Hello,

We are a small metalworking and sewing shop that builds therapy equipment to order for single clinics. We need an arm and hand rehabilitation station for people relearning to grasp after a stroke: a table with a powered glove for the left hand, weight-relieving supports for both arms, and a touchscreen for the exercises. We expect to build 60 a year.

The glove must open and close the thumb and each finger separately, from straight to closed within 4 s, and let the patient hold a full half-litre bottle (0.5 kg). The first size is for a hand 88 mm wide, with 18 mm fingertips and a 22 mm thumb tip. No more than 250 g may sit on the hand, and nothing electric may touch the patient. The glove has to come off the machine without tools for washing. Expect six half-hour sessions a day.

Each support carries an arm of up to 5.4 kg. It should follow the forearm up to 500 mm from where it stands on the table, and through 220 mm of height. Whatever the forearm lies on must wipe clean.

Patients stay in their own chair, up to 570 mm wide, and sit into the table. The working height must adjust from 670 to 830 mm. The top should stay within 1.6 x 0.95 m and the whole station under 50 kg, so that two people can move it. The free hand must be able to reach an emergency stop.

Supply is 230 V, 50 W, with electrical safety to IEC 60601-1. The computer is our usual 18.5 inch all-in-one, 432 mm wide and 5 kg, connected by USB.

We have no injection moulding or die casting tools, and two fitters do all the assembly.

Kind regards

---

**What the arm and the hand ask for**

An arm of 5.4 kg weighs 53 N. At full reach the middle of the cradle is 600 mm from the support's foot, so the arm makes 53 × 0.6 = 32 N m, and the support's own parts add about 7. The foot and first swivel therefore see some 39 N m.

The hand needs less force but more care. A 0.5 kg bottle weighs 4.9 N. With an assumed friction of 0.4 on two sides it needs a squeeze of 4.9 / 0.8 = 6 N. Stiff fingers will take more, so the drives need a reserve and a firm force limit.

**Keeping the motors off the hand**

Five small linear actuators weigh 5 × 74 = 370 g. On the back of the hand they break the 250 g limit and put wiring on the patient, so they go under the table's left wing.

Pull cords could carry the motion, but a finger must be both opened and closed, which takes ten cords. One push-pull rod per digit does both with five. Each rod is a 1.5 mm stainless rope in a 2.5 mm nylon jacket, inside a 4 mm sheath. The sheaths share a sleeve that comes up through the cut-out and passes a rubber hook on the left lever.

**Bending a finger with a rod**

The rod runs 14 mm above the finger joints, in a cloth tunnel under the stall's crown. Three joints at 72° are 3.77 rad, so it travels 14 × 3.77 = 53 mm. I allow 62 mm for play and stretch. The thumb's two joints at 55°, with the rod 16 mm up, need 31 mm and get 38.

A pushed rod needs something to push against. A tape that does not stretch runs along both sides of each stall, from the glove beside the sheath's anchor to the fingertip plate, and closes that loop. At 40 N the couple is 40 × 0.014 = 0.56 N m. The middle fingertip is 107 mm from its knuckle, so it presses with 5 N, and four fingers give about 20 N. The thumb answers with 40 × 0.016 / 0.06 = 11 N, and that sets the grip.

The bought 12 V actuators give up to 100 N and up to 20 mm/s, though not both at once. Current limiting holds them to 70 N. Five motors at 0.49 A draw 29 W, within the 50 W supply. The actuator's own end stop limits the straight finger, and a sleeve against the guide block limits the closed one.

**Floating the arm**

A counterweight on a 70 mm tail would have to weigh 53 × 300 / 70 = 227 N, or 23 kg an arm. Two of them use up almost the whole mass limit. A spring inside the lever tube adds little mass and no width.

The spring has 43 coils of 3.2 mm wire, 9.9 N/mm, and pulls a cord over a sheave in the lever's tail. A screw moves the cord's anchor up or down inside the front of the upright to suit the patient. At the heaviest setting, with the lever level, the cord pulls 486 N at 36 mm from the pivot: 17.5 N m. The arm takes 53 N × 0.30 m = 16 N m, and lever and cradle take about 2 more, so the spring is a newton or two short at the cradle. At the lightest setting the empty cradle just floats.

The lever tube is 20 × 1 mm aluminium 6061. At the hub's mouth, arm and cradle load it with 59 × 0.256 = 15.1 N m on a modulus of 270 mm³, or 56 MPa.

**Following the forearm across the table**

Links of 110, 80 and 110 mm and the 280 mm lever add up to 580 mm. They turn freely on vertical axes, so they need no motors.

The usual 12 × 28 mm ball bearings would need a boss well over 30 mm. Two full-complement needle cups, 12 × 16 × 10, fit a 24 mm boss. They stand 14 mm between centres, so 39 N m loads each with 39 / 0.014 = 2.8 kN. The shafts are hardened bearing steel; the links are 7075.

Below the lever, the forearm cradle has a friction swivel and a friction tilt. Disc springs squeeze acetal washers: 2 faces × 145 N × 7 mm × 0.2 gives 0.4 N m at the swivel, and 330 N gives 0.9 N m at the tilt. That keeps an empty cradle where it was left.

**A table to sit into**

The top is 1,400 × 820 mm with a cut-out 636 mm wide. Its core is two alike 22 mm MDF halves, dowelled together under one ABS laminate. Each support foot has four M6 bolts into a steel backing plate, which spreads their pull over the MDF.

Inner leg tubes slide in the outer ones and bolt in a row of holes at 25 mm pitch, for heights of 650 to 850 mm. The actuator unit's cover stays 19 mm behind the cut-out's edge. The boxed stop button stands on the top beside the computer's left end, on a steel plate. Under the wing, a 570 mm chair would leave 33 mm beside it, too little for a palm. The box begins 711 mm from the right support's foot, and the cradle ends at 580 + 123 = 703 mm; only the elbow pads of an empty cradle, turned back to front, get further. The button's cable runs under the cross rails and comes up over the far edge.

**Making sixty without moulding tools**

Frame tubes are sawn, drilled in jigs, welded and painted. Links, upright and lever hub are milled, which suits their stepped shapes; shafts, studs and clamps are turned. Hangers, cradle shells and the unit frame are laser-cut and bent, so their holes stay clear of the bends.

The unit's covers are cut and bent ABS. Fingertip plates, sheath anchors and the gathering block are printed in resin, since their curves and undercuts are awkward to mill. Brace and straps are cut cloth and tape, and the stalls are knitted. The elbow pads' covers are sewn from a top and an edge strip, and glued down round the foam. The rubber thimbles and the knuckle hoods need small forms.

Actuators, power supply, inlet, stop switch, bearings, bushes and fasteners are bought. The supply is ordered in its medical grade.

**Wiring, assembly and washing**

One board drives the five motors, reads their positions and talks to the computer over an isolated USB link. The stop button breaks the 12 V motor rail directly, without software.

The fitters weld and set up the frame, screw on the top, then hang the finished actuator unit beneath it. Each support builds up from its foot, and the lever goes in with its spring and cord fitted. The glove follows, and the computer comes last.

To wash the glove, each rod's hook is swung upright and slid off its fingertip pin. Each sheath ferrule unlocks with half a turn, and the bundle lifts out of its open block.

**Check against the brief**

The model that follows has none of the changes asked for below yet; all of them hold up its release.

- Separate digits: met. Closed within 4 s: not shown. Unloaded it takes 62 / 20 = 3.1 s, but the motors must keep 62 / 4 = 15.5 mm/s against sheath friction; to be read from their load curve, and to be tested on stiff fingers, which slow the motors.
- Holding the bottle: open, about 11 N at the thumb against 6 N, before friction in the sheath, whose loss over all its bends has to be worked out; to be tested, also on stiff hands.
- Hand size: met by the drawn glove, 88 mm wide inside, with thimbles of 18 and 22 mm; other sizes need their own patterns.
- 250 g on the hand: estimated at 100 g, to be weighed. Nothing electric there: met.
- Glove off without tools: met.
- Six sessions a day: rope and sheath life to be tested. Three hours of non-stop strokes make 10,800 / 6.2, or about 1,700 cycles a day; the actuators' life and duty at that rate have to be checked with their maker.
- Arm of 5.4 kg: missed over the full height. At level the spring is a newton or two short on paper, to be tested, and about 8 N short with the forearm turned 30° outward, which puts the cradle's middle 338 mm from the pivot. A held bottle adds 5 N that the patient must carry; higher up the lift falls to about 44 N at 25° and 30 N at the top stop. It needs a softer spring with more preload that still lets the empty cradle float at the lightest setting; rate, stress, length and the anchor's range have to be worked out, for the turned forearm too, and the tube may grow thicker.
- Reach of 500 mm: met, 600 at the middle of the cradle with the lever level and 555 at the top stop. Height of 220 mm: met, about 270 at the cradle before it touches the table.
- Wipe-clean rest: met on the elbow pads and on the cradles' faces, which have covers of the same coated cloth; missed at the cradles' rims, where 3 mm of foam lies bare under the cloth and would soak up sweat. The cradles' covers need an edge strip like the pads'.
- Chair of 570 mm: met, 636, or about 600 beside the sheath bundle. Height: met, 650 to 850. Top: met, 1.4 × 0.82 m within 1.6 × 0.95.
- 50 kg: estimated at 45, to be weighed.
- Stop within reach: not proven, whatever the chair's width. The button is 755 mm from the right support's foot; the middle of the cradle reaches 600, and the palm lies some 200 ahead of it, which makes 800, only 6% to spare on a guessed palm. To be tested for reach before the box's place is fixed.
- 230 V, 50 W: met for the drives, 29 W before the supply's losses; the computer has its own mains cord, and the buyer has yet to say whether its draw counts. IEC 60601-1: missed at the inlet, which has one fuse where an earthed device needs one in each supply lead. A two-fuse inlet must replace it; the rest is to be tested.
- Computer and USB: met, 432 mm and 5 kg as drawn, with its cable to the board.
- Sixty a year with two fitters: the assembly hours have to be timed on the first station.

**Trade-offs I accept, and hazards I don't**

- The lift has no damper or catch. A lever let go at a heavy setting flies up into its polyurethane buffers, so the lift must be wound to its lightest before the arm comes out. A damper that bites only on a fast rise must slow it, since an arm may also slip out; it has to be sized with the new spring, and its drag tested with a weak arm.
- Winding it from end to end takes 59.5 / 1.25 = 48 turns.
- At the lower stop, the gap between lever and upright narrows to about 3 mm, which can pinch a finger. A soft gaiter must close it off without stiffening the lift; a trial must show that a finger can't push it into the gap.
- The stop button freezes the fingers where they are; it does not open them. Half a turn at its sheath ferrule should free a finger by hand; this must be tested on a closed hand at the full 70 N.
- One rod sets a finger's total bend, and the patient's own joints share it unevenly.

design.py (build123d, millimetres) builds the pieces and their assembly, and ends with product, the parts list, where each made piece names the folder of its shop programs. Part 1 of 4:

FILE: design.py
"""Arm and hand rehabilitation station: a glove worked by five push-pull rods, their actuator unit, and two spring-balanced arm supports on a table."""

import functools
import math
from types import SimpleNamespace

from build123d import *


# ---------------------------------------------------------------- Table. The patient sits in the cut-out and faces -y.
TABLE_Z = 750  # working height
TABLE_W, TABLE_D, TABLE_R = 1400, 820, 20
CUTOUT_HALF, CUTOUT_Y, CUTOUT_R, WING_R = 318, 392, 150, 40
CORE_T, LAMINATE_T, BAND_T = 22, 1, 1
UNDER_Z = TABLE_Z - LAMINATE_T - CORE_T
DOWEL_D, DOWEL_L, DOWEL_DEEP, DOWEL_YS = 8, 40, 21, (50, 150, 250, 350)  # the core is two dowelled halves
PILOT_D = 3
EDGE_BREAK, HOLE_BREAK = 0.25, 0.5  # filed on the cut edges, and countersunk in the holes, of pieces that are too large to tumble
LEG_X, LEG_YS, LEG_W, LEG_L, TUBE_WALL = 635, (65, 755), 40, 500, 2
LEG_BOLT_ZS, LEG_HOLE = (262, 312), 8.5
INNER_W, INNER_L, INNER_PITCH, INNER_HOLES = 35, 400, 25, 11  # heights of 650 to 850
GLIDE_H, GLIDE_D, GLIDE_STUD, SOLE_T = 24, 40, 40, 10  # M10 levelling feet
INNER_Z = GLIDE_H + SOLE_T
INNER_FIRST = LEG_BOLT_ZS[0] - 4 * INNER_PITCH - INNER_Z
RAIL_W, RAIL_H, RAIL_WALL, RAIL_HOLE, RAIL_ACCESS, CROSS_YS = 40, 20, 3, 5, 12, (LEG_YS[0], 340)
SIDE_L, CROSS_L = LEG_YS[1] - LEG_YS[0] - LEG_W, 2 * LEG_X - LEG_W
SIDE_HOLES, CROSS_HOLES = (-280, 0, 280), (-420, -60, 60, 420)

# ---------------------------------------------------------------- Computer and cup
PC_W, PC_H, PC_T, PC_BACK, PC_FOOT = 432, 340, 16, 42, 46
PC_SEAM_Y, PC_SEAM = 6, 0.8  # between bezel and back cover
PC_AT, PC_TURN, PC_LEAN = (-440, 272), 126, 18
SCREEN_W, SCREEN_H, SCREEN_Z, SCREEN_GAP = 396, 226, 209, 1
PC_USB = (150, PC_BACK, 110)
USB_D, CLIP_W, CLIP_Z, CLIP_XS, CLIP_Y = 4, 16, 4, (-540, -290, -40, 210), 375  # the USB cable under the top
PROP_W, PROP_T, PROP_Z, PROP_BACK = 36, 6, 112, 178
CUP_AT, CUP_H, CUP_TOP, CUP_BASE = (-42, 141), 74, 70, 46

# ---------------------------------------------------------------- Arm support: foot and swing links, heights above the table
FOOT_X, FOOT_Y = 512, 748
FOOT_W, FOOT_L, FOOT_T, FOOT_R, FOOT_H, FOOT_BLEND = 60, 80, 6, 6, 28, 3
FOOT_BOLTS, FOOT_HOLE, BACKING_T = (42, 62), 6.6, 6
KNOB_D, KNOB_Z, KNOB_STUD, KNOB_TURN = 18, 19, 8, 38
FLUTE_D, FLUTE_DEEP = 3, 1  # down the boss, through the knob's seat
BOSS_D, LINK_H, BEAM_W, BEAM_H, BEAM_BLEND = 24, 24, 16, 18, 20
GROOVE_W, GROOVE_DEEP, GROOVE_ARC, GROOVE_CUTTER = 2, 0.8, 220, 25  # round each boss
LINK_L, FORK_L = 110, 80
NEEDLE_BORE, NEEDLE_D, NEEDLE_W = 12, 16, 10
THRUST_D, THRUST_T, END_PLAY = 22, 1, 0.2
JOURNAL_L = LINK_H + 2 * THRUST_T + END_PLAY
SHAFT_HEAD_D, SHAFT_HEAD_T, SEAT_D, SEAT_L, RELIEF_W = 20, 2, 10, 12, 1  # SEAT_D: in the fork's lower cheek
PRESS, SLIP, LEAD = 0.03, 0.03, 0.5  # interference, clearance and lead-in of machined fits
NEEDLE_SEAT, SHAFT_SEAT = NEEDLE_D - PRESS, NEEDLE_BORE - PRESS  # R6, as drawn cups ask in light metal
FORK_CHEEK, FORK_THROAT, FORK_CORNER, FORK_COVE = 4, 15, 4.5, 10
FORK_TOP_STEP, FORK_LOW_STEP = 52, 40
FORK_H = JOURNAL_L + 2 * FORK_CHEEK
FORK_Z, TONGUE_Z = FOOT_H - FORK_CHEEK, 39
POST_SEAT = 26
END_TAP, END_DRILL = 10, 13  # M5 in each shaft's end

# ---------------------------------------------------------------- Upright: x toward the hand, z from its underside
UPRIGHT_W, UPRIGHT_TAPER, UPRIGHT_FRONT, UPRIGHT_BACK, EDGE_R = 26, 3.5, 61, 42, 6  # so wide at its underside; each side leans out
PIVOT_Z, PIVOT_D, PIVOT_HEAD, PIVOT_W, PIVOT_SPOT = 114, 8, 15, 36, 16
RUN_OUT = 10  # the edge rounds run on so far past a face that is cut after them
UPRIGHT_SIDE = [(-UPRIGHT_W / 2 - RUN_OUT, -RUN_OUT), (UPRIGHT_FRONT, -RUN_OUT), (UPRIGHT_FRONT, 127, 36), (-16, 130, 15), (-16, 100, 19), (UPRIGHT_BACK, 64, 30), (UPRIGHT_BACK, 27, 20),
                (11, SEAT_L, 10), (-UPRIGHT_W / 2 - RUN_OUT, SEAT_L)]
CHEEK_GAP, BRIDGE_Z, BRIDGE_X, LEDGE_X, LEDGE_Z = 26.2, 96, 44, 30, 64
POCKET_W, POCKET_Z, POCKET_X = 17, (17.5, 93), 57.2  # room for the lift adjuster
WHEEL_D, WHEEL_Z, WHEEL_ROOM, WHEEL_SCREW_Z, WHEEL_TAP = 28, (0.5, 9.5), (15, 10), 6.5, 8
THRUST_BALL_D, THRUST_BALL_H, THRUST_RACE_T = 16, 5, 1.5  # F8-16M
SPINDLE_X, SPINDLE_D, SPINDLE_HEAD, SPINDLE_HEAD_T, SPINDLE_TIP, SPINDLE_PITCH = 51, 8, 12, 3, 6, 1.25
SPINDLE_THREAD, SPINDLE_PLAY, E_CLIP_D, E_CLIP_GROOVE, E_CLIP_T = (16.5, 92.5), 0.2, 11, 5, 0.7  # DIN 6799
ANCHOR_W, ANCHOR_H, ANCHOR_X, ANCHOR_EYE, ANCHOR_EYE_R, ANCHOR_FORK = 12, 10, (-8, 6), (-14, 7), 4.5, 5
ANCHOR_RANGE, SLOT_W, SLOT_PLAY = (25.5, 85), 8, 0.4
SHOE_D, SHOE_T, SHOE_RECESS = 20, 4, 1
TICK_L, TICK_W, TICK_DEEP, TICKS = 14, 1, 0.3, 11  # a scale of ten steps, read at the shoe's lower edge
CORD_PIN_D, CORD_PIN_HOLE = 4, 3.98  # at the middle settings the anchor's eye stands clear of the side walls, and takes its pin
STOP_W, STOP_WEB, STOP_CORNER, STOP_STRETCH = 10, 5, 1.5, 0.4  # a polyurethane buffer, 90 Shore A, is stretched over a pin in each cheek, the cord between them
STOP_TOE, STOP_FOOT, STOP_BACK, STOP_CLEAR = 34, -32, -95, 0.5  # from the pivot: its toe on the ledge, its foot on the wall below, the angle of its back; its gap to the hub's boss
STOP_REACH, PIN_D, PIN_L, PIN_HOLE = 24.5, 8, 16, 7.98  # the pins stand under the lowered hub so far ahead of the pivot
BUSH_BORE, BUSH_D, BUSH_L, BUSH_FLANGE, BUSH_T = 8, 10, 5.5, 15, 1

# ---------------------------------------------------------------- Lever: x along it, from the pivot
LEVER_L, LEVER_Z, LEVER_D, LEVER_WALL = 280, 11, 20, 1
LIFT_RANGE = (-15, 40)
HUB_W, HUB_FRONT, HUB_FLOOR, HUB_TAIL, HUB_TOP, HUB_UNDER, HUB_CROWN, BELLY_R = 24, 44, 10, -71, 23, -1, 10, 22
HUB_SIDE = [(HUB_FRONT + RUN_OUT, -RUN_OUT), (HUB_FRONT + RUN_OUT, HUB_TOP), (0, HUB_TOP, 60), (HUB_TAIL, 19, 7), (HUB_TAIL, 2.5, 8), (-10, -RUN_OUT)]
HUB_BOSS_R, HUB_COVE = 9, 5.5  # round the pivot, between the cheeks
STOP_AT = tuple(Vector(STOP_REACH, HUB_UNDER - STOP_WEB - PIN_D / 2).rotate(Axis.Z, LIFT_RANGE[0]))[:2]
SHEAVE_AT, SHEAVE_R, SHEAVE_D, SHEAVE_W, SHEAVE_SLOT, SHEAVE_PIN, SHEAVE_PIN_HOLE = (-50, 7), 8, 19, 8.4, 9, 5, 4.98
SHEAVE_ROOM_X, SHEAVE_ROOF, CORD_SLOT, CORD_SLOT_Z, CORD_WAY, CORD_WAY_Z, CORD_D = (-63.5, -9), 17.2, 5, -3, 8.5, 12.5, 2
SPRING_D, SPRING_WIRE, SPRING_COILS, SPRING_FREE = 16.8, 3.2, 43, 220  # shot-peened, inside the tube
CORD_SLACK = 94  # the cord from the sheave's top to the anchor, with the spring free
PLUNGER_D, PLUNGER_T, PLUNGER_NOSE, PLUNGER_NOSE_L, PLUNGER_BORE, PLUNGER_PIN_L = 17.8, 8, 10.2, 5, 8.2, 16
HEAD_D, HEAD_H, HEAD_BACK, HEAD_FRONT, HEAD_SPIGOT, HEAD_EYE = 28, 18, 16, 13, 24, (7, 1.5)
LEVER_TUBE_L = LEVER_L - HEAD_BACK - HUB_FLOOR
HEAD_PIN_D, HEAD_PIN_L, HEAD_PIN_WALL, HEAD_PIN_TAPER, HEAD_PIN_SLOT = 4, 22, 0.8, 0.75, 0.48  # ISO 8752, at full diameter through both walls of the tube
HEAD_PIN_BACKS = (7, 19)
HOOK_W, HOOK_WALL, HOOK_BORE, HOOK_Z, HOOK_STRETCH = 12, 3.5, 14, 20, 0.6
COLLAR_X, COLLAR_W, COLLAR_BORE, COLLAR_WALL, COLLAR_EYE_Z, COLLAR_EYE_D, RING_D = 90, 4, 20.3, 2, -15, 5, 25

# ---------------------------------------------------------------- Friction hinges of the cradle: washer, steel-backed bush, washer, keyed washer, three disc springs, end screw or lock nut
STUD_D, STUD_M, STUD_PITCH, STUD_L, STUD_FLATS, STUD_HEAD, STUD_PRESS = 10, 8, 1.25, 30.5, 8.2, 14, 0.04
SLEEVE_D, SLEEVE_L, WASHER_D, WASHER_T, WASHER_ROOM, KEY_T = 12, 12, 18, 1, 18.5, 2.5
KEY_Z, DISCS = SLEEVE_L + 2 * WASHER_T, 3
SWIVEL_DISC = SimpleNamespace(d=16, bore=8.2, t=0.4, drawn=0.9, fitted=0.6)  # DIN 2093 C 16, 0.9 free, 145 N: on acetal 0.4 N m, which holds the empty cradle and gives to 3 N at the wrist
TILT_DISC = SimpleNamespace(d=16, bore=8.2, t=0.6, drawn=1.05, fitted=0.8)  # DIN 2093 B 16, 1.05 free, 330 N: on acetal 0.9 N m, which holds the empty cradle

# ---------------------------------------------------------------- Hanger, cradle and elbow pad: x toward the hand, from the tilt axis
HANGER_T, HANGER_W, HANGER_R, HANGER_IN, HANGER_AHEAD, HANGER_DROP, HANGER_EYE = 5, 20, 7.5, 23, 20, 50, 24
HANGER_TOP = HEAD_H / 2 + WASHER_T
TRUNNION_D, TRUNNION_T, TRUNNION_SCREW = 34, 5, 12
CAP_D, CAP_L, CAP_SPIGOT, CAP_SPIGOT_L = 26, 16, 16, 5.5
TILT_PIN_D, TILT_PIN_HOLE, TILT_PIN_L, TILT_PIN_R, TILT_PIN_TURN = 3, 2.98, 10, 14, 84  # two pins end the cradle's tilt
CRADLE_L, CRADLE_W, CRADLE_T, CRADLE_R, CRADLE_LOW = 124, 104, 2.5, 20, 38
CRADLE_HIGH, CRADLE_TOP_L, CRADLE_CORNER = 21, 76, 8
LIP_L, LIP_R, LIP_FLARE, LIP_END = 100, 30, 25, 5  # the inner side is open, and only curls up under the forearm
FOAM_T, LINER_T, LINER_HOLE = 3, 5, 10  # foam, and with its cloth cover
SHELL_SCREWS = [(28, -7), (40, -7), (33, 7), (41, 7)]  # M3 seats for accessories in the outer wall, from the tilt axis; button heads close the rear ones
SHELL_WASHER_T = 0.5
CRADLE_FLAT = CRADLE_W / 2 - CRADLE_T - CRADLE_R
CRADLE_IN = HANGER_IN - HANGER_T + CAP_SPIGOT_L + WASHER_T + TRUNNION_T + CRADLE_W / 2
WIRE_D, WIRE_GAP, WIRE_R, WIRE_AT = 5, 16, 10, (-15, 19)
PAD_T, PAD_EDGE, PAD_TIP_R, SOCKET_D, SOCKET_L, SOCKET_Z = 3, 2, 5, 10, 22, -3
# Two drop-shaped pads, under the elbow and behind it, each on one leg of the wire: its radius, and from there to its tip;
# the leg's (straight, turn, bend) steps and its last straight; the pad's twist on the leg, and the heading of its socket.
LOWER_PAD = SimpleNamespace(r=22, tip=47, run=[(66, -24, 79)], end=28, twist=65, socket=90)
UPPER_PAD = SimpleNamespace(r=17, tip=36, run=[(56, -90, 18), (36, 125, 53), (37, -49, 88)], end=51, twist=49, socket=180)
PADS = (LOWER_PAD, UPPER_PAD)

# The supports as they stand: four swivels, lift, cradle swivel and tilt; the adjuster's height; where the hook sits, and its roll.
# aside: the swivel that turns to bring the cradle past the table's edge; spin: the cradle swivel has no stop, but a gloved forearm meets the lever;
# duck: the tilt at which glove and elbow pads pass under the lever.
LEFT = SimpleNamespace(name="left", side=1, swivels=(196, 52, 2, 16), lift=13, swivel=-8, tilt=-1, anchor=39, hook=(140, 50), aside={"left base swivel": -160}, spin={"range": [-114, 190]}, duck=4)
RIGHT = SimpleNamespace(name="right", side=-1, swivels=(82, -23, -9, 206), lift=-9, swivel=-6, tilt=-7, anchor=ANCHOR_RANGE[1], hook=(92, 0), aside={"right upright swivel": 150}, spin={}, duck=6)
FORK_SWING, MIDDLE_SWING, TILT_RANGE = 100, 120, (-40, 35.5)

# ---------------------------------------------------------------- Left glove: x toward the fingers, z out of the back of the hand, thumb at -y
CLOTH_T, KNIT_T, FLARE_ASLANT = 2, 1, 0.8
SEAM, HEM_PLAY = 6, 0.6  # the lap of every seam in the coated spacer fabric, and the room that straps leave for it
# Rows: x, thumb side, little finger side, back, palm, side radius
CUFF_START, CUFF_HALF, CUFF_R = -40, 36, 31
BRACE_ROWS = [(72, -CUFF_HALF, CUFF_HALF, CUFF_R, CUFF_R, 30.5), (87, -34, 33, 29, 28, 26), (103, -31, 30, 26, 24, 22), (119, -36, 30, 24, 22, 20), (135, -52, 33, 22, 21, 18), (150, -69, 38, 21, 20, 16)]
HAND_ROWS = [(144, -38, 30.5, 18.6, 17.6, 15), (152, -39, 33.3, 18, 17.1, 15), (165, -41, 40, 18, 17, 14), (178, -44.5, 44.5, 15, 16, 13), (190, -48, 48, 12, 15, 11.5)]  # it begins inside the brace
GLOVE_AT, GLOVE_DROOP = 13, 9  # the brace lies on the cradle's front edge here, and droops
STRAP_W, BRACE_STRAP_X, STRAP_LAP, LAP_PLAY = 32, 50, 130, 0.1  # STRAP_LAP: degrees that a strap lies on its own start
WRIST_STRAP_W, WRIST_STRAP_AT, WRIST_HALF, WRIST_R = 16, (103, -0.5, 0.8), 32, 26.5
CRADLE_STRAP_W, CRADLE_STRAP_X = 25, 31
HAND_TAB_L, HAND_TAB_AT, HAND_TAB_TURN, HAND_TAB_R, HAND_TAB_WRAP, HAND_TAB_TUCK = 36, (171, 42.7, 0), 16, 16, 45, 72
STAY_X, STAY_L, STAY_W, STAY_T, STAY_R, STAY_BENDS = 70, (90, 70), 14, 1.5, 6, [(1, 13), (34, -8)]  # straight, then bend
STAY_PAD_W, STAY_PAD_T, STAY_PAD_HEM, STAY_PAD_DIP = 26, 3, 4, 20
KNUCKLE_X, CROTCH, KNUCKLE_TAB_W, HOOD_BACK, HOOD_X, HOOD_R = 202, 17, 12, 9, 8, 23  # the stalls begin at the crotch, and the webs stay open
THIMBLE_T, THIMBLE_L, KNIT_LAP = 1, 24, 4
STALL_CROWN, TUNNEL_D = 6, 4  # a stall is so much deeper than its finger, and the rod's cloth tunnel lies inside it
FINGER = SimpleNamespace(d=22, radius=39, straight=0, bend=38, full=72, rod_z=14, travel=62, lean=4,
                         tab="Knuckle tab", gussets=["Finger gusset"] * 2, thimble="Finger thimble", plate="Fingertip plate")
LITTLE = SimpleNamespace(**{**vars(FINGER), "bend": 32, "tab": "Little knuckle tab", "gussets": ["Little finger gusset"] * 2})
THUMB = SimpleNamespace(d=26, radius=45, straight=12, bend=20, full=55, rod_z=16, travel=38, lean=3, gussets=["Thumb gusset", "Thumb tip gusset"], thimble="Thumb thimble", plate="Thumb plate")
SLEEVES = {"Long finger sleeve": 14, "Short finger sleeve": 6}
LONG, SHORT = SLEEVES
# Each digit's size, and the sleeve on its first phalanx. From the crotch the fingers are 82, 90, 82 and 68 long.
DIGITS = {"thumb": (THUMB, None), "index": (FINGER, SHORT), "middle": (FINGER, LONG), "ring": (FINGER, SHORT), "little": (LITTLE, None)}
KNUCKLES = [(-36, -1.1, -10), (-12, 0, -3), (12, 0, 3), (36, -1.1, 10)]  # y, z and heading: the fingers spread as they open
THUMB_Y, THUMB_DOWN, THUMB_ROLL, ROOT_BEND, ROOT_R = -54, 35, 90, 24, 39
ROD_D, ROPE_D, ROPE_SOCKET, SHEATH_D, BUNDLE_D = 2.5, 1.5, 1.6, 4, 12  # the rod is a jacketed 7 x 19 rope: 480 MPa in its 0.1 wires over a closed joint
PLATE_L, PLATE_W, PLATE_T, PLATE_DROP, EAR_X, EAR_R, EAR_L, EAR_GAP, TIP_PIN_D, TIP_PIN_L = 26, 12, 1.6, 5, 4, 3, 13, 2.4, 2, 8
COUPLING_L, COUPLING_D, COUPLING_T, COUPLING_SHANK, COUPLING_SOCKET, COUPLING_SLOT = 11, 6, 2, 2.8, 7, 2.1
TAPE_T, TAPE_HOLE, TAPE_AT = 0.5, 1.6, (4, 0)  # the stay tape passes through the ears, so far from their pin
PRINT_PLAY, STITCH_D, STITCH_XS, STITCH_NEAR = 0.3, 1, (-10, 0, 10), (2, -3.8)  # needle holes in the anchors
SHEATH_ANCHOR_L, SHEATH_ANCHOR_Y, SHEATH_ANCHOR_Z, SHEATH_SOCKET, HOOP_L, WINDOW_R, WINDOW_COVE = 25, (-5.5, 11.5), 6, 14, 6.5, 1, 3
ANCHOR_PAD_Y, ANCHOR_PAD_H, ANCHOR_SLIT_W, ANCHOR_SLIT_L, ANCHOR_SLIT_YS = 5, 3.2, 0.8, 19, (7.2, 9.5)
FERRULE_L, FERRULE_D, FERRULE_BORE, FERRULE_MOUTH, LUG_D, LUG_W, LUG_L, LUG_BLEND = 24, 6, 2.8, 4, 9.5, 3.5, 7.7, 1.5
SHEATH_ANCHORS = [(140, -51, -35), (180, -33, -6), (180, -13, 0), (180, 13, 0), (180, 33, 6)]  # x, y, heading
BUNDLE_START, BUNDLE_PAST = 160, (-15, -36, 126)
BUNDLE_LOOP = [((410, 860, 672), 180, 12), ((296, 770, 756), 272, 36)]  # point, heading, climb; under the top
GATHER_X, GATHER_L, GATHER_W, GATHER_Z, GATHER_BORE, GATHER_MOUTH = 20, 25, 40, 43, 13, 9
GATHER_R, GATHER_RIB_Y, GATHER_RIB_W, GATHER_RIB_H = 9, 14, 2, 1.2

# ---------------------------------------------------------------- Actuator unit under the left wing: x along the stems, z from its floor
UNIT_AT, UNIT_L, UNIT_W, UNIT_H, FRAME_T, FRAME_R = (465, 350), 440, 250, 93, 2, 2
LIP_H, FLANGE_L, FLANGE_SCREW, COVER_SCREW = 18, 22, (236, 119), (170, 10)
COVER_T, COVER_H, COVER_R, COVER_PLAY, COVER_SEAM = 3, 68, 6, 1, 0.6
LANE_Y, LANE_PITCH, LANE_Z = -56, 24, 21
LANES = [(k - 2) * LANE_PITCH for k in range(5)]
BED_W = 124
ACT_X, ACT_CLOSED, ACT_CASE, ACT_W, ACT_H, ACT_STEM, ACT_STEM_L = -205, 168, 158, 18, 20, 9, 131  # run home, the actuator holds its finger straight
BAR_W, BAR_SCREW = 16, 36
SADDLE_X, SADDLE_T, SADDLE_H, SADDLE_PLAY, SADDLE_SCREW = -62, 10, 36, 0.4, 48
ACT_LEAD, LEAD_WAY, LEAD_TIE = (61, 0, 16), 6, (153, 0, 11.8)
CLEVIS_W, CLEVIS_L, TERMINAL_D, TERMINAL_X, TERMINAL_L, TERMINAL_THREAD, TERMINAL_SOCKET = 8, 16, 3.5, 9, 137, 12, 10
BLOCK_X, BLOCK_L, BLOCK_H, BLOCK_GROOVE, BLOCK_SCREWS, LID_T = 137, 108, 23, 4, (84, 72), 4
STOP_SLEEVE_D, STOP_SLEEVE_WALL, STOP_SLEEVE_X = 6, 1.2, CLEVIS_L + 2.4  # on the terminal, against its nut
STEM_ROOM = BLOCK_X - BLOCK_L / 2 - ACT_X - ACT_CLOSED - STOP_SLEEVE_X
COLLET_BORE, COLLET_M, COLLET_FLANGE, COLLET_NECK, COLLET_CONE = 7, 12, 18, 10.4, ((10.4, 16), (8.4, 22))  # M12 x 1
COLLET_Z, COLLET_NUT_D, COLLET_NUT_Z = 12, 18, (6, 24)
SLIDER_Z, SLIDER_KNURL_D, SLIDER_KNURL_L, SLIDER_BORE = (-18, 44), 12, 10, 4.1
SUPPLY_AT, SUPPLY_L, SUPPLY_W, SUPPLY_H, SUPPLY_SCREWS, SUPPLY_STEP, SUPPLY_PITCH = (-72, 70), 99, 82, 30, (74, 62), 17, 9.5
INLET_AT, INLET_CUT = (66, 38), (27.5, 47.5)  # IEC 60320 C14
GLAND_AT, GLAND_M, GLAND_HOLE, GLAND_H, GLAND_THREAD = (70, 50), 20, 20.4, 27, 8  # M20 x 1.5
EARTH_AT, EARTH_NUTS, RING_T = (-160, 16), (5.4, 9.4), 0.8  # a serrated nut holds the stud; a ring terminal lies under each plain nut
BOARD_AT, BOARD_L, BOARD_W, BOARD_T, BOARD_Z, BOARD_SCREWS = (62, 74), 140, 96, 1.6, 20, (130, 76)
USB_X, USB_CUT = 46, (16, 15)  # USB type B, along the board
CHANNEL_XS, CHANNEL_Y, SUPPLY_PLUG, STOP_PLUG = (-42, -21, 0, 21, 42), -42, (-63, 10), (63, -6)  # JST XH and VH headers on the board

# ---------------------------------------------------------------- Stop button: on the top beside the computer, clear of the cradles; its cable leaves over the far edge
STATION_AT, STATION_W, STATION_H, STATION_BASE, STATION_WALL, STATION_SCREWS, STATION_ENTRY_Z = (-200, 60), 68, 53, 27, 2.5, (54, 40), 13.5
BUTTON_D, BUTTON_RISE, BUTTON_COLLAR, BUTTON_HOLE = 40, 39, 11, 22.2
STOP_PLATE_L, STOP_PLATE_T, STOP_PLATE_SCREW = 100, 4, 42
STOP_PLATE_SCREWS = [(STATION_AT[0] + x, STATION_AT[1]) for x in (-STOP_PLATE_SCREW, STOP_PLATE_SCREW)]
STOP_CABLE_D, STOP_CLIP_Z, STOP_CLIP_PITCH = 7, 5.5, 120
STOP_CLIPS = [*[(STATION_AT[0], y, UNDER_Z - RAIL_H, 90, 180) for y in CROSS_YS], *[(x, CROSS_YS[1] + RAIL_W / 2, UNDER_Z - RAIL_H / 2 - 1, 0, -90) for x in range(-100, 261, STOP_CLIP_PITCH)], (322, 440, UNDER_Z, 85, 180), (328, 555, UNDER_Z, 90, 180)]  # x, y, z, heading, roll

LOW = (Align.CENTER, Align.CENTER, Align.MIN)
HIGH = (Align.CENTER, Align.CENTER, Align.MAX)
AHEAD = (Align.MIN, Align.CENTER, Align.CENTER)


# ================================================================ Sketches and folds that several pieces use
def outline(corners, plane=Plane.XY):
    """A polygon; a third number rounds that corner."""
    with BuildSketch(plane) as sketch:
        Polygon(*[c[:2] for c in corners], align=None)
        for x, y, radius in (c for c in corners if len(c) == 3):
            fillet(sketch.vertices().sort_by_distance((x, y, 0))[0], radius)
    return sketch.sketch


def half_section(*corners):
    """(radius, z) corners of a piece that is round about z."""
    return outline(corners, Plane.XZ)


def both_sides(corners):
    """Corners at +y, and the same mirrored."""
    return [*[(c[0], -c[1], *c[2:]) for c in corners], *corners[::-1]]


def hexagon(flats, z=0):
    with BuildSketch(Plane.XY.offset(z)) as sketch:
        RegularPolygon(flats / 2, 6, major_radius=False)
    return sketch.sketch


def facing(at, way):
    """A place whose z looks that way."""
    return Plane(origin=at, z_dir=way).location


def grid(size, centre=(0, 0)):
    return [(centre[0] + i * size[0] / 2, centre[1] + j * size[1] / 2) for i in (-1, 1) for j in (-1, 1)]


def neutral(radius, thickness):
    """Where the neutral fibre lies in a bend."""
    return 0.38 if radius <= thickness else 0.43 if radius <= 3 * thickness else 0.5


def bend_zones(thickness, steps, way=1):
    """(flat length, inner radius, angle) steps out from x = 0, as (start, end, radius, angle) in the flat."""
    zones, x = [], 0
    for length, radius, angle in steps:
        start = x + length
        x = start + math.radians(abs(angle)) * (radius + neutral(radius, thickness) * thickness)
        zones.append((way * start, way * x, radius, angle))
    return zones


def folded(flat, thickness, ahead, behind=()):
    """A flat blank, bent across x in the zones ahead of x = 0 and behind it."""
    def between(a, b):
        cut = flat & Face.make_rect(abs(b - a), 4000, Plane(((a + b) / 2, 0, 0)))
        return cut.faces() if cut else []

    with BuildPart() as piece:
        for way, zones in ((1, ahead), (-1, behind)):
            place, x = Location(), 0
            for start, end, radius, angle in [*zones, (way * 4000, 0, 0, 0)]:
                for face in between(x, start):
                    extrude(place * face, thickness, dir=Plane(place).z_dir)
                if angle:
                    axis = Axis((start, 0, thickness + radius if angle > 0 else -radius), (0, -way * angle, 0))
                    for box in (face.bounding_box() for face in between(start, end)):
                        edge = Face.make_rect(box.size.Y, thickness, Plane((start, box.center().Y, thickness / 2), (0, 1, 0), (1, 0, 0)))
                        revolve(place * edge, axis.located(place), abs(angle))
                    place, x = place * Pos(axis.position) * Rot(0, -way * angle, 0) * Pos(-axis.position) * Pos(start - end, 0, 0), end
    return piece.part


def ribbon(start, end, width, radius=0):
    return outline(both_sides([(x, width / 2, radius) if radius else (x, width / 2) for x in (start, end)]))


# ================================================================ Table
def half_top(inset=0):
    """Corners of the top's half at +x, from the middle of the far edge round to the middle of the cut-out."""
    right, back, inner = TABLE_W / 2 - inset, TABLE_D - inset, CUTOUT_HALF + inset
    return [(0, inset), (right, inset, TABLE_R - inset), (right, back, TABLE_R - inset), (inner, back, WING_R - inset), (inner, CUTOUT_Y - inset, CUTOUT_R + inset), (0, CUTOUT_Y - inset)]


RAIL_SCREWS = [*[(x, y) for y in CROSS_YS for x in CROSS_HOLES], *[(x, TABLE_D / 2 + y) for x in (-LEG_X, LEG_X) for y in SIDE_HOLES]]
UNIT_SCREWS = grid((2 * FLANGE_SCREW[1], 2 * FLANGE_SCREW[0]), UNIT_AT)
PILOTS = [*[p for p in RAIL_SCREWS if p[0] > 0], *UNIT_SCREWS, *[(-x, y) for x, y in STOP_PLATE_SCREWS]]


def make_table_core():
    """Half of the core; either one can carry the actuator unit or the stop button."""
    with BuildPart() as core:
        extrude(outline(half_top(BAND_T)), CORE_T / 2, both=True)
        with Locations(*PILOTS):
            Hole(PILOT_D / 2)
        with Locations(*grid(FOOT_BOLTS, (FOOT_X, FOOT_Y))):
            Hole(DOWEL_D / 2)
        with Locations(*[facing((0, y, 0), (-1, 0, 0)) for y in DOWEL_YS]):
            Hole(DOWEL_D / 2, DOWEL_DEEP)
    return core.part


def laminate_blank():
    half = half_top()[1:-1]
    with BuildSketch() as blank:
        add(outline([*half, *[(-x, y, r) for x, y, r in half[::-1]]]))
        with Locations(*[p for x in (-FOOT_X, FOOT_X) for p in grid(FOOT_BOLTS, (x, FOOT_Y))]):
            Circle(DOWEL_D / 2, mode=Mode.SUBTRACT)
        with Locations(*STOP_PLATE_SCREWS):
            Circle(RAIL_HOLE / 2, mode=Mode.SUBTRACT)
    return blank.sketch


def make_table_laminate():
    with BuildPart() as laminate:
        extrude(laminate_blank(), LAMINATE_T)
    return laminate.part


def edge_band_blank():
    zones = bend_zones(BAND_T, [
        (TABLE_W / 2 - TABLE_R, TABLE_R - BAND_T, 90), (TABLE_D - 2 * TABLE_R, TABLE_R - BAND_T, 90),
        (TABLE_W / 2 - CUTOUT_HALF - TABLE_R - WING_R, WING_R - BAND_T, 90), (TABLE_D - CUTOUT_Y - WING_R - CUTOUT_R, CUTOUT_R, -90)])
    return ribbon(0, zones[-1][1] + CUTOUT_HALF - CUTOUT_R, CORE_T), BAND_T, zones


def make_edge_band():
    return folded(*edge_band_blank())


def box_section(width, height, wall, plane=Plane.XY):
    with BuildSketch(plane) as section:
        RectangleRounded(width, height, 2 * wall)
        RectangleRounded(width - 2 * wall, height - 2 * wall, wall, mode=Mode.SUBTRACT)
    return section.sketch


LEG_HOLE_ZS = [z - UNDER_Z + LEG_L for z in LEG_BOLT_ZS]
INNER_HOLE_ZS = [INNER_FIRST + k * INNER_PITCH for k in range(INNER_HOLES)]


def leg_tube(width, length, holes):
    with BuildPart() as leg:
        extrude(box_section(width, width, TUBE_WALL), length)
        chamfer(leg.faces().filter_by(Axis.Z).edges(), EDGE_BREAK)
        with Locations(*[facing((0, side * width / 2, z), (0, side, 0)) for side in (1, -1) for z in holes]):
            CounterSinkHole(LEG_HOLE / 2, LEG_HOLE / 2 + HOLE_BREAK, 2 * TUBE_WALL, 90)
    return leg.part


def make_leg():
    return leg_tube(LEG_W, LEG_L, LEG_HOLE_ZS)


def make_inner_leg():
    return leg_tube(INNER_W, INNER_L, INNER_HOLE_ZS)


def sole_blank():
    return ribbon(-LEG_W / 2, LEG_W / 2, LEG_W, 2 * TUBE_WALL)


def make_leg_sole():
    with BuildPart() as sole:
        extrude(sole_blank(), SOLE_T)
        Hole(10 / 2)  # M10
    return sole.part


def rail(length, holes):
    with BuildPart() as tube:
        extrude(box_section(RAIL_W, RAIL_H, RAIL_WALL, Plane.YZ), length / 2, both=True)
        chamfer(tube.faces().filter_by(Axis.X).edges(), EDGE_BREAK)
        with Locations(*[(x, 0) for x in holes]):
            Hole(RAIL_HOLE / 2, RAIL_H)
        with Locations(*[facing((x, 0, -RAIL_H / 2), (0, 0, -1)) for x in holes]):
            CounterSinkHole(RAIL_ACCESS / 2, RAIL_ACCESS / 2 + HOLE_BREAK, 2 * RAIL_WALL, 90)
    return tube.part


def make_side_rail():
    return rail(SIDE_L, SIDE_HOLES)


def make_cross_rail():
    return rail(CROSS_L, CROSS_HOLES)


def stop_plate_blank():
    """Stands out on both sides of the stop box, and lifts its cable gland clear of the top."""
    with BuildSketch() as blank:
        add(ribbon(-STOP_PLATE_L / 2, STOP_PLATE_L / 2, STATION_W, 5))
        with Locations((STOP_PLATE_SCREW, 0), (-STOP_PLATE_SCREW, 0)):
            Circle(RAIL_HOLE / 2, mode=Mode.SUBTRACT)
    return blank.sketch


def make_stop_plate():
    with BuildPart() as plate:
        extrude(stop_plate_blank(), STOP_PLATE_T)
        with Locations(*grid(STATION_SCREWS[::-1])):
            Hole(4 / 2)  # M4
    return plate.part


# ================================================================ Arm support
def foot_plan():
    return ribbon(-FOOT_W / 2, FOOT_W / 2, FOOT_L, FOOT_R)


def lead_in(piece, diameter):
    """The mouths of the bores of that size."""
    return piece.edges().filter_by(GeomType.CIRCLE).filter_by(lambda e: abs(e.radius - diameter / 2) < 1e-4)


KNOB_AXIS = Rot(0, 0, KNOB_TURN) * Pos(0, 0, KNOB_Z) * Rot(90, 0, 0)
FLUTE_AT = (Rot(0, 0, KNOB_TURN) * Pos(0, FLUTE_DEEP - (BOSS_D + FLUTE_D) / 2, FOOT_H)).position


def make_support_foot():
    with BuildPart() as foot:
        extrude(foot_plan(), FOOT_T)
        Cylinder(BOSS_D / 2, FOOT_H, align=LOW)
        fillet(lead_in(foot, BOSS_D).sort_by(Axis.Z)[0], FOOT_BLEND)
        Hole(NEEDLE_BORE / 2)
        chamfer(lead_in(foot, NEEDLE_BORE).sort_by(Axis.Z)[-1], LEAD)
        with Locations(*grid(FOOT_BOLTS)):
            Hole(FOOT_HOLE / 2)
        with Locations(FLUTE_AT):
            Hole(FLUTE_D / 2, FOOT_H - FOOT_T)
        with Locations(KNOB_AXIS * Pos(0, 0, BOSS_D / 2)):
            Hole(5 / 2, BOSS_D / 2)  # M5 for the knob
    return foot.part


def make_backing_plate():
    with BuildPart() as plate:
        extrude(foot_plan(), BACKING_T)
        with Locations(*grid(FOOT_BOLTS)):
            Hole(6 / 2)  # M6
    return plate.part


def link_plan():
    with BuildSketch() as plan:
        Rectangle(LINK_L, BEAM_W, align=(Align.MIN, Align.CENTER))
        with Locations((0, 0), (LINK_L, 0)):
            Circle(BOSS_D / 2)
        fillet(plan.vertices().filter_by(lambda v: abs(abs(v.Y) - BEAM_W / 2) < 1e-4), BEAM_BLEND)
    return plan.sketch


def groove_paths():
    """The arcs that the middle of a disc cutter follows round the bosses."""
    return [CenterArc((x, 0), (BOSS_D + GROOVE_CUTTER) / 2 - GROOVE_DEEP, outward + GROOVE_ARC / 2, -GROOVE_ARC) for x, outward in ((0, 180), (LINK_L, 0))]


def make_swing_link():
    with BuildPart() as link:
        extrude(link_plan(), BEAM_H / 2, both=True)
        with Locations((0, 0), (LINK_L, 0)):
            Cylinder(BOSS_D / 2, LINK_H)
            Hole(NEEDLE_SEAT / 2)
        chamfer(lead_in(link, NEEDLE_SEAT), LEAD)
        with BuildSketch():
            SlotArc(groove_paths()[0], GROOVE_CUTTER)
        extrude(amount=GROOVE_W / 2, both=True, mode=Mode.SUBTRACT)
        middle = Plane.YZ.offset(LINK_L / 2)
        split(bisect_by=middle, keep=Keep.BOTTOM)
        mirror(about=middle)
    return link.part


def fork_plan():
    with BuildSketch() as plan:
        with Locations((FORK_L / 2, 0)):
            SlotCenterToCenter(FORK_L, BOSS_D)
    return plan.sketch


def fork_throat():
    low, high = FORK_CHEEK, FORK_H - FORK_CHEEK
    return outline([(-BOSS_D, low), (FORK_THROAT, low, FORK_CORNER), (FORK_THROAT, high, FORK_CORNER), (-BOSS_D, high)], Plane.XZ)


TONGUE = (TONGUE_Z - FORK_Z, TONGUE_Z - FORK_Z + SEAT_L)


def make_fork_link():
    with BuildPart() as link:
        extrude(fork_plan(), FORK_H)
        extrude(fork_throat(), BOSS_D, both=True, mode=Mode.SUBTRACT)
        for x, z, way in ((FORK_LOW_STEP, TONGUE[0], -1), (FORK_TOP_STEP, TONGUE[1], 1)):  # coves down to the tongue
            extrude(outline([(x, z, FORK_COVE), (2 * FORK_L, z), (2 * FORK_L, z + way * FORK_H), (x, z + way * FORK_H)], Plane.XZ), BOSS_D, both=True, mode=Mode.SUBTRACT)
        Hole(SEAT_D / 2)
        with Locations((FORK_L, 0)):
            Hole(SHAFT_SEAT / 2)
        with Locations((0, 0, FORK_H)):
            Hole(NEEDLE_BORE / 2, FORK_H / 2)
        chamfer([lead_in(link, SHAFT_SEAT).sort_by(Axis.Z)[0], lead_in(link, NEEDLE_BORE).sort_by(Axis.Z)[-1]], LEAD)
    return link.part


def shaft_profile(journal, seat_d, seat):
    """A headed shaft, from under its head toward +z: the needle bearings' journal, then the seat."""
    head, r, s = SHAFT_HEAD_D / 2, NEEDLE_BORE / 2, seat_d / 2
    step = [(r, journal - 0.2), (r - 0.2, journal), (s, journal)] if r - s > LEAD else [(r, journal), (s, journal)] if r > s else []
    return [(0, -SHAFT_HEAD_T), (head - LEAD, -SHAFT_HEAD_T), (head, LEAD - SHAFT_HEAD_T), (head, 0), (r, 0), *step, (s, journal + seat - LEAD), (s - LEAD, journal + seat), (0, journal + seat)]


POST = shaft_profile(JOURNAL_L - LEAD, NEEDLE_BORE - SLIP, POST_SEAT)
SWIVEL_SHAFT = shaft_profile(JOURNAL_L, NEEDLE_BORE, SEAT_L)  # overhung, so of one diameter
FORK_SHOULDER = JOURNAL_L + FORK_CHEEK + END_PLAY  # the end screw clamps only the lower cheek against it, and the head stands clear of the upper one
FORK_SHAFT = shaft_profile(FORK_SHOULDER, SEAT_D + PRESS, FORK_CHEEK - END_PLAY)
# Pressed into one cheek and standing proud of the other: the end washer seats on the pin, and cannot draw the cheeks in.
PIVOT_R, PIVOT_L, PIVOT_SEAT_R, PIVOT_SEAT_L = (PIVOT_D - SLIP) / 2, PIVOT_W + END_PLAY, (PIVOT_D + PRESS) / 2, (PIVOT_W - CHEEK_GAP) / 2
PIVOT_PIN = [(0, -SHAFT_HEAD_T), (PIVOT_HEAD / 2 - LEAD, -SHAFT_HEAD_T), (PIVOT_HEAD / 2, LEAD - SHAFT_HEAD_T), (PIVOT_HEAD / 2, 0), (PIVOT_SEAT_R, 0), (PIVOT_SEAT_R, PIVOT_SEAT_L - LEAD),
             (PIVOT_R, PIVOT_SEAT_L), (PIVOT_R, PIVOT_L - LEAD), (PIVOT_R - LEAD, PIVOT_L), (0, PIVOT_L)]


def relieved(profile):
    """With a round grinding relief under the head."""
    with BuildSketch(Plane.XZ) as section:
        add(outline(profile))
        with Locations((NEEDLE_BORE / 2, RELIEF_W / 2)):
            Circle(RELIEF_W / 2, mode=Mode.SUBTRACT)
    return section.sketch


def shaft_with_end_screw(profile, ground=True):
    with BuildPart() as shaft:
        revolve(relieved(profile) if ground else half_section(*profile))
        with Locations((0, 0, profile[-1][1])):
            Hole(5 / 2, END_TAP)  # M5
            Hole(4.2 / 2, END_DRILL)
    return shaft.part


def make_post():
    with BuildPart() as post:
        revolve(relieved(POST))
    return post.part


def make_swivel_shaft():
    return shaft_with_end_screw(SWIVEL_SHAFT)


def make_fork_shaft():
    return shaft_with_end_screw(FORK_SHAFT)


def make_pivot_pin():
    return shaft_with_end_screw(PIVOT_PIN, ground=False)


def adjuster_pocket():
    with BuildSketch(Plane.YZ.offset(POCKET_X)) as pocket:
        with Locations((0, sum(POCKET_Z) / 2)):
            SlotOverall(POCKET_Z[1] - POCKET_Z[0], POCKET_W, rotation=90)
    return pocket.sketch


SLOT_Z = (ANCHOR_RANGE[0] - ANCHOR_H / 2, ANCHOR_RANGE[1] + ANCHOR_H / 2)
TICK_ZS = [ANCHOR_RANGE[0] - SHOE_D / 2 + k * (ANCHOR_RANGE[1] - ANCHOR_RANGE[0]) / (TICKS - 1) for k in range(TICKS)]


def adjuster_slot():
    with BuildSketch(Plane.YZ.offset(POCKET_X)) as slot:
        with Locations((0, sum(SLOT_Z) / 2)):
            SlotOverall(SLOT_Z[1] - SLOT_Z[0], SLOT_W, rotation=90)
    return slot.sketch


def upright_half(z):
    return UPRIGHT_W / 2 + z * math.tan(math.radians(UPRIGHT_TAPER))


def make_upright():
    """A C-shaped column that widens upward: its foot sits on the last swivel, its cheeks carry the lever, its front holds the lift adjuster."""
    half, above = UPRIGHT_W / 2, PIVOT_Z + PIVOT_W
    with BuildPart() as upright:
        extrude(outline(UPRIGHT_SIDE, Plane.XZ), PIVOT_W, both=True)
        extrude(outline([(side * upright_half(z), z) for side, z in ((-1, -RUN_OUT), (1, -RUN_OUT), (1, above), (-1, above))], Plane.YZ), above, both=True, mode=Mode.INTERSECT)
        sides = upright.faces().sort_by(Axis.Y)
        fillet([e for face in (sides[0], sides[-1]) for e in face.edges() if e.center().Z > SEAT_L / 2], EDGE_R)
        split(bisect_by=Plane.XY)
        with BuildSketch():  # the foot ends round
            Rectangle(UPRIGHT_W, 2 * UPRIGHT_W, align=(Align.MAX, Align.CENTER))
            Circle(upright_half(SEAT_L), mode=Mode.SUBTRACT)
        extrude(amount=2 * SEAT_L, mode=Mode.SUBTRACT)
        gap = [(-PIVOT_W, LEDGE_Z), (LEDGE_X, LEDGE_Z), (LEDGE_X, BRIDGE_Z), (above, BRIDGE_Z), (above, above), (-PIVOT_W, above)]
        extrude(outline(gap, Plane.XZ), CHEEK_GAP / 2, both=True, mode=Mode.SUBTRACT)
        with Locations((0, 0, BRIDGE_Z)):  # way for the cord and the anchor's arm
            Box(2 * BRIDGE_X, POCKET_W, 2 * POCKET_W, mode=Mode.SUBTRACT)
        extrude(adjuster_pocket(), -POCKET_X, mode=Mode.SUBTRACT)
        extrude(adjuster_slot(), half, mode=Mode.SUBTRACT)
        with BuildSketch(Plane.YZ.offset(UPRIGHT_FRONT)):
            with Locations(*[(0, z) for z in TICK_ZS]):
                SlotOverall(TICK_L, TICK_W)
        extrude(amount=-TICK_DEEP, mode=Mode.SUBTRACT)
        with Locations(facing((0, 0, 0), (0, 0, -1))):
            CounterSinkHole(SHAFT_SEAT / 2, SHAFT_SEAT / 2 + 0.3, 2 * SEAT_L, 90)
        with Locations((SPINDLE_X, 0, 0)):
            Box(2 * WHEEL_ROOM[0], PIVOT_W, WHEEL_ROOM[1], align=LOW, mode=Mode.SUBTRACT)
        with Locations(facing((SPINDLE_X, 0, WHEEL_Z[1]), (0, 0, -1))):
            CounterBoreHole((SPINDLE_D + SPINDLE_PLAY) / 2, THRUST_BALL_D / 2 + 0.25, THRUST_BALL_H, POCKET_Z[0])
        with Locations((SPINDLE_X, 0, BRIDGE_Z)):
            Hole((SPINDLE_TIP + SPINDLE_PLAY) / 2, SEAT_L)
        for x, z, d in ((0, PIVOT_Z, PIVOT_D), (STOP_AT[0], PIVOT_Z + STOP_AT[1], PIN_HOLE)):
            with Locations(facing((x, 0, z), (0, 1, 0))):
                Hole(d / 2)
        with Locations(*[facing((0, side * PIVOT_W / 2, PIVOT_Z), (0, side, 0)) for side in (-1, 1)]):  # square seats for the pin's head and washer
            Cylinder(PIVOT_SPOT / 2, EDGE_R, align=LOW, mode=Mode.SUBTRACT)
    return upright.part


SPINDLE_R, SPINDLE_TIP_R, SPINDLE_NECK, SPINDLE_END = (SPINDLE_D - SLIP) / 2, SPINDLE_TIP / 2, WHEEL_Z[0] + SPINDLE_HEAD_T, BRIDGE_Z + 2.5
SPINDLE = [(0, WHEEL_Z[0]), (SPINDLE_HEAD / 2, WHEEL_Z[0]), (SPINDLE_HEAD / 2, SPINDLE_NECK), (SPINDLE_R, SPINDLE_NECK), (SPINDLE_R, SPINDLE_THREAD[0]), (SPINDLE_D / 2, SPINDLE_THREAD[0] + 1),
           (SPINDLE_D / 2, SPINDLE_THREAD[1] - 1), (SPINDLE_TIP_R, SPINDLE_THREAD[1]), (SPINDLE_TIP_R, SPINDLE_END - LEAD), (SPINDLE_TIP_R - LEAD, SPINDLE_END), (0, SPINDLE_END)]
E_CLIP_Z, E_GROOVE_W = BRIDGE_Z + END_PLAY, E_CLIP_T + 0.05


def make_adjuster_spindle():
    with BuildPart() as spindle:
        revolve(half_section(*SPINDLE))
        add(Pos(0, 0, E_CLIP_Z) * make_ring(E_CLIP_GROOVE, SPINDLE_D, E_GROOVE_W), mode=Mode.SUBTRACT)
    return spindle.part


def make_adjuster_wheel():
    """Knurled; it stands out at the front and on both sides."""
    with BuildPart() as wheel:
        with Locations((0, 0, WHEEL_Z[0])):
            Cylinder(WHEEL_D / 2, WHEEL_Z[1] - WHEEL_Z[0], align=LOW)
        chamfer(lead_in(wheel, WHEEL_D), LEAD)
        with Locations(facing((0, 0, WHEEL_Z[0]), (0, 0, -1))):
            CounterBoreHole(SPINDLE_D / 2, SPINDLE_HEAD / 2 + 0.25, SPINDLE_HEAD_T)
        with Locations(facing((WHEEL_D / 2, 0, WHEEL_SCREW_Z), (1, 0, 0))):
            CounterBoreHole(4 / 2, 4.2 / 2, (WHEEL_D - SPINDLE_D) / 2 - WHEEL_TAP, WHEEL_D / 2)  # M4 set screw
    return wheel.part


ANCHOR_END, ANCHOR_THROAT = UPRIGHT_FRONT - SPINDLE_X + SHOE_RECESS + SLIP, ANCHOR_EYE[0] + CORD_PIN_D / 2 + CORD_D + 0.5


def cord_anchor_side(front):
    """A nut with an arm that rises toward the sheave."""
    (x, z), r, top = ANCHOR_EYE, ANCHOR_EYE_R, ANCHOR_H / 2
    return [(front, -top), (front, top), (ANCHOR_X[0] - LEAD, top, 3), (x + r - 1, z + r, 4), (x - r, z + r, 4), (x - r, z - r + 1, 4), (ANCHOR_X[0], -top, 3)]


def anchor_tongue(play=0):
    with BuildSketch() as tongue:
        SlotOverall(ANCHOR_H + play, SLOT_W - SLOT_PLAY + play)
    return tongue.sketch

def make_cord_anchor():
    """The adjuster's nut: the lower it stands, the harder the lever lifts. Its tongue hands the cord's side pull to the shoe, so the spindle only pulls."""
    with BuildPart() as anchor:
        extrude(outline(cord_anchor_side(ANCHOR_X[1]), Plane.XZ), ANCHOR_W / 2, both=True)
        extrude(Rot(0, 90, 0) * anchor_tongue(), ANCHOR_END)
        with BuildSketch():
            with Locations((ANCHOR_THROAT, 0)):
                SlotOverall(4 * ANCHOR_EYE_R, ANCHOR_FORK, align=(Align.MAX, Align.CENTER))
        extrude(amount=2 * ANCHOR_H, both=True, mode=Mode.SUBTRACT)
        Hole(SPINDLE_D / 2)  # M8
        with Locations(facing((ANCHOR_END, 0, 0), (1, 0, 0))):
            Hole(5 / 2, ANCHOR_END)  # M5
        with Locations(facing((ANCHOR_EYE[0], 0, ANCHOR_EYE[1]), (0, 1, 0))):
            Hole(CORD_PIN_HOLE / 2)
    return anchor.part


def make_anchor_shoe():
    """Slides on the upright's front, and shows the setting."""
    with BuildPart() as shoe:
        Cylinder(SHOE_D / 2, SHOE_T, align=LOW)
        extrude(anchor_tongue(END_PLAY), SHOE_RECESS, mode=Mode.SUBTRACT)
        Hole(5.3 / 2)
    return shoe.part


def clear_of_boss(corners, radius):
    """An outline that fans out from the pivot, less the boss round it."""
    with BuildSketch() as fan:
        add(outline([(0, 0), *corners]))
        Circle(radius, mode=Mode.SUBTRACT)
        fillet(fan.vertices().sort_by_distance((0, 0, 0))[:2], HUB_COVE)
    return fan.sketch


def lift_stop_blank():
    """Seen from the side, about the pivot."""
    back, ledge, low = Vector(BELLY_R, 0).rotate(Axis.Z, STOP_BACK), BRIDGE_Z - PIVOT_Z, math.radians(LIFT_RANGE[0])
    top = HUB_UNDER / math.cos(low)
    with BuildSketch() as blank:
        add(clear_of_boss([(back.X, back.Y, STOP_CORNER), (LEDGE_X, STOP_FOOT, STOP_CORNER), (LEDGE_X, ledge), (STOP_TOE, ledge, STOP_CORNER),
                           (STOP_TOE, top + STOP_TOE * math.tan(low), STOP_CORNER), (0, top)], HUB_BOSS_R + STOP_CLEAR))
        with Locations(STOP_AT):
            Circle((PIN_D - STOP_STRETCH) / 2, mode=Mode.SUBTRACT)
    return blank.sketch


def make_lift_stop():
    """Sits on the upright's ledge. It is firm under the lowered lever, and long and soft from behind, where it catches a lever that flies up."""
    with BuildPart() as stop:
        extrude(lift_stop_blank(), STOP_W)
    return stop.part


def hub_side():
    with BuildSketch() as side:
        add(outline(HUB_SIDE))
        Circle(BELLY_R)
        fillet(side.vertices().filter_by(lambda v: abs(math.hypot(v.X, v.Y) - BELLY_R) < 1e-4), RUN_OUT)
    return side.sketch


def buffer_way():
    """What the buffers sweep under the hub, from the flat face of its belly to its underside."""
    face = Vector(HUB_FRONT, 0).rotate(Axis.Z, STOP_BACK - LIFT_RANGE[1])
    return clear_of_boss([(face.X, face.Y), (2 * HUB_FRONT, face.Y), (2 * HUB_FRONT, HUB_UNDER), (0, HUB_UNDER)], HUB_BOSS_R)


def sheave_room():
    with BuildSketch() as room:
        with Locations((sum(SHEAVE_ROOM_X) / 2, 0)):
            SlotOverall(SHEAVE_ROOM_X[1] - SHEAVE_ROOM_X[0], SHEAVE_SLOT)
    return room.sketch


def make_lever_hub():
    """Holds the tube ahead of the pivot and the sheave in its slim tail. Between the upright's cheeks its underside and its belly meet the buffers."""
    with BuildPart() as hub:
        extrude(Plane.XZ * hub_side(), HUB_W / 2, both=True)
        fillet([e for face in hub.faces().filter_by(Axis.Y) for e in face.edges() if e.center().X < HUB_FRONT], EDGE_R)
        split(bisect_by=Plane.YZ.offset(HUB_FRONT), keep=Keep.BOTTOM)
        with BuildSketch(Plane.YZ):  # its back is as round as the tube
            with Locations((0, LEVER_Z)):
                Rectangle(2 * HUB_W, HUB_W, align=(Align.CENTER, Align.MIN))
                RectangleRounded(HUB_W, HUB_W, HUB_CROWN, mode=Mode.SUBTRACT)
        extrude(amount=-HUB_TAIL, both=True, mode=Mode.SUBTRACT)
        extrude(Plane.XZ * buffer_way(), HUB_W, both=True, mode=Mode.SUBTRACT)
        with Locations(facing((HUB_FRONT, 0, LEVER_Z), (1, 0, 0))):
            Hole(LEVER_D / 2 + 0.05, HUB_FRONT - HUB_FLOOR)
        with Locations(facing((0, 0, CORD_WAY_Z), (1, 0, 0))):
            Hole(CORD_WAY / 2, BELLY_R)
        extrude(Pos(0, 0, SHEAVE_ROOF) * sheave_room(), -2 * BELLY_R, mode=Mode.SUBTRACT)
        with Locations(facing((0, 0, 0), (0, 1, 0))):
            Hole(BUSH_D / 2)
        with Locations(facing((SHEAVE_AT[0], 0, SHEAVE_AT[1]), (0, 1, 0))):
            Hole(SHEAVE_PIN_HOLE / 2)
        chamfer(lead_in(hub, BUSH_D), LEAD)
        with Locations((0, 0, CORD_SLOT_Z)):
            Box(2 * BELLY_R, CORD_SLOT, BELLY_R, align=HIGH, mode=Mode.SUBTRACT)
    return hub.part


SHEAVE_BORE = SHEAVE_PIN + 0.1


def make_sheave():
    with BuildPart() as sheave:
        Cylinder(SHEAVE_D / 2, SHEAVE_W)
        with BuildSketch(Plane.XZ):
            with Locations((SHEAVE_R + CORD_D, 0)):
                SlotCenterToCenter(2 * CORD_D, CORD_D)
        revolve(mode=Mode.SUBTRACT)
        Hole(SHEAVE_BORE / 2)
    return sheave.part


def make_lever_tube():
    with BuildPart() as tube:
        Cylinder(LEVER_D / 2, LEVER_TUBE_L, align=LOW)
        Hole(LEVER_D / 2 - LEVER_WALL)
        with Locations(*[facing((0, 0, LEVER_TUBE_L - back), (0, 1, 0)) for back in HEAD_PIN_BACKS]):
            Hole(HEAD_PIN_D / 2)
    return tube.part


def cord_run(lift, anchor):
    """The cord from the sheave's top to the anchor's eye: its length, and the degrees that it wraps."""
    span = Vector(SPINDLE_X + ANCHOR_EYE[0], anchor + ANCHOR_EYE[1] - PIVOT_Z).rotate(Axis.Z, -lift) - Vector(SHEAVE_AT)
    wrap = math.pi + math.atan2(span.Y, span.X) + math.asin(SHEAVE_R / span.length)
    return math.sqrt(span.length**2 - SHEAVE_R**2) + SHEAVE_R * wrap, math.degrees(wrap)


def spring_length(s):
    return round(SPRING_FREE + CORD_SLACK - cord_run(s.lift, s.anchor)[0], 1)


def balance_spring(s):
    """The same spring on both sides, each as far as its cord squeezes it."""
    with BuildPart() as spring:
        Cylinder(SPRING_D / 2, spring_length(s), align=LOW)
        Hole(SPRING_D / 2 - SPRING_WIRE)
    return spring.part


def make_left_balance_spring():
    return balance_spring(LEFT)


def make_right_balance_spring():
    return balance_spring(RIGHT)


PLUNGER = [(0, -PLUNGER_T), (PLUNGER_D / 2 - LEAD, -PLUNGER_T), (PLUNGER_D / 2, LEAD - PLUNGER_T), (PLUNGER_D / 2, -LEAD), (PLUNGER_D / 2 - LEAD, 0),
           (PLUNGER_NOSE / 2, 0), (PLUNGER_NOSE / 2, PLUNGER_NOSE_L - LEAD), (PLUNGER_NOSE / 2 - LEAD, PLUNGER_NOSE_L), (0, PLUNGER_NOSE_L)]


def make_spring_plunger():
    """The cord's eye lies in its bore, round a cross pin. Without the cord it rests on the head's spigot."""
    with BuildPart() as plunger:
        revolve(half_section(*PLUNGER))
        Hole(PLUNGER_BORE / 2)
        with Locations(facing((0, 0, -PLUNGER_T / 2), (0, 1, 0))):
            Hole(CORD_PIN_HOLE / 2)
    return plunger.part


SPIGOT_D = LEVER_D - 2 * LEVER_WALL - 0.2


def make_lever_head():
    """A ball on the tube's end, z along the lever; the cradle's swivel passes through along x, its springs sunk at -x."""
    end = -HEAD_BACK - HEAD_SPIGOT
    with BuildPart() as head:
        Sphere(HEAD_D / 2)
        with Locations((0, 0, HEAD_FRONT)):
            Box(HEAD_D, HEAD_D, HEAD_D, align=LOW, mode=Mode.SUBTRACT)
            Hole(HEAD_EYE[0] / 2, HEAD_EYE[1])
        revolve(half_section((0, end), (SPIGOT_D / 2 - LEAD, end), (SPIGOT_D / 2, end + LEAD), (SPIGOT_D / 2, -HEAD_BACK), (LEVER_D / 2, -HEAD_BACK), (LEVER_D / 2, 0), (0, 0)))
        Box(HEAD_H, 2 * HEAD_D, -2 * end, mode=Mode.INTERSECT)
        with Locations(facing((-HEAD_H / 2, 0, 0), (-1, 0, 0))):
            CounterBoreHole(SLEEVE_D / 2, WASHER_ROOM / 2, HEAD_H - SLEEVE_L)
        chamfer(lead_in(head, SLEEVE_D).sort_by(Axis.X)[-1], LEAD)
        with Locations(*[facing((0, 0, -HEAD_BACK - back), (0, 1, 0)) for back in HEAD_PIN_BACKS]):
            Hole(HEAD_PIN_D / 2)
    return head.part


def hook_blank():
    with BuildSketch() as blank:
        Circle(LEVER_D / 2 + HOOK_WALL)
        with Locations((0, HOOK_Z)):
            Circle(HOOK_BORE / 2 + HOOK_WALL)
            Circle(HOOK_BORE / 2, mode=Mode.SUBTRACT)
            Rectangle(HOOK_BORE, HOOK_BORE - 5, align=(Align.MAX, Align.CENTER), mode=Mode.SUBTRACT)
        Circle((LEVER_D - HOOK_STRETCH) / 2, mode=Mode.SUBTRACT)
    return blank.sketch


def make_bundle_hook():
    """Stretched over the lever, where it slides stiffly; it carries the sheath bundle."""
    with BuildPart() as hook:
        extrude(Plane.YZ * hook_blank(), HOOK_W)
    return hook.part
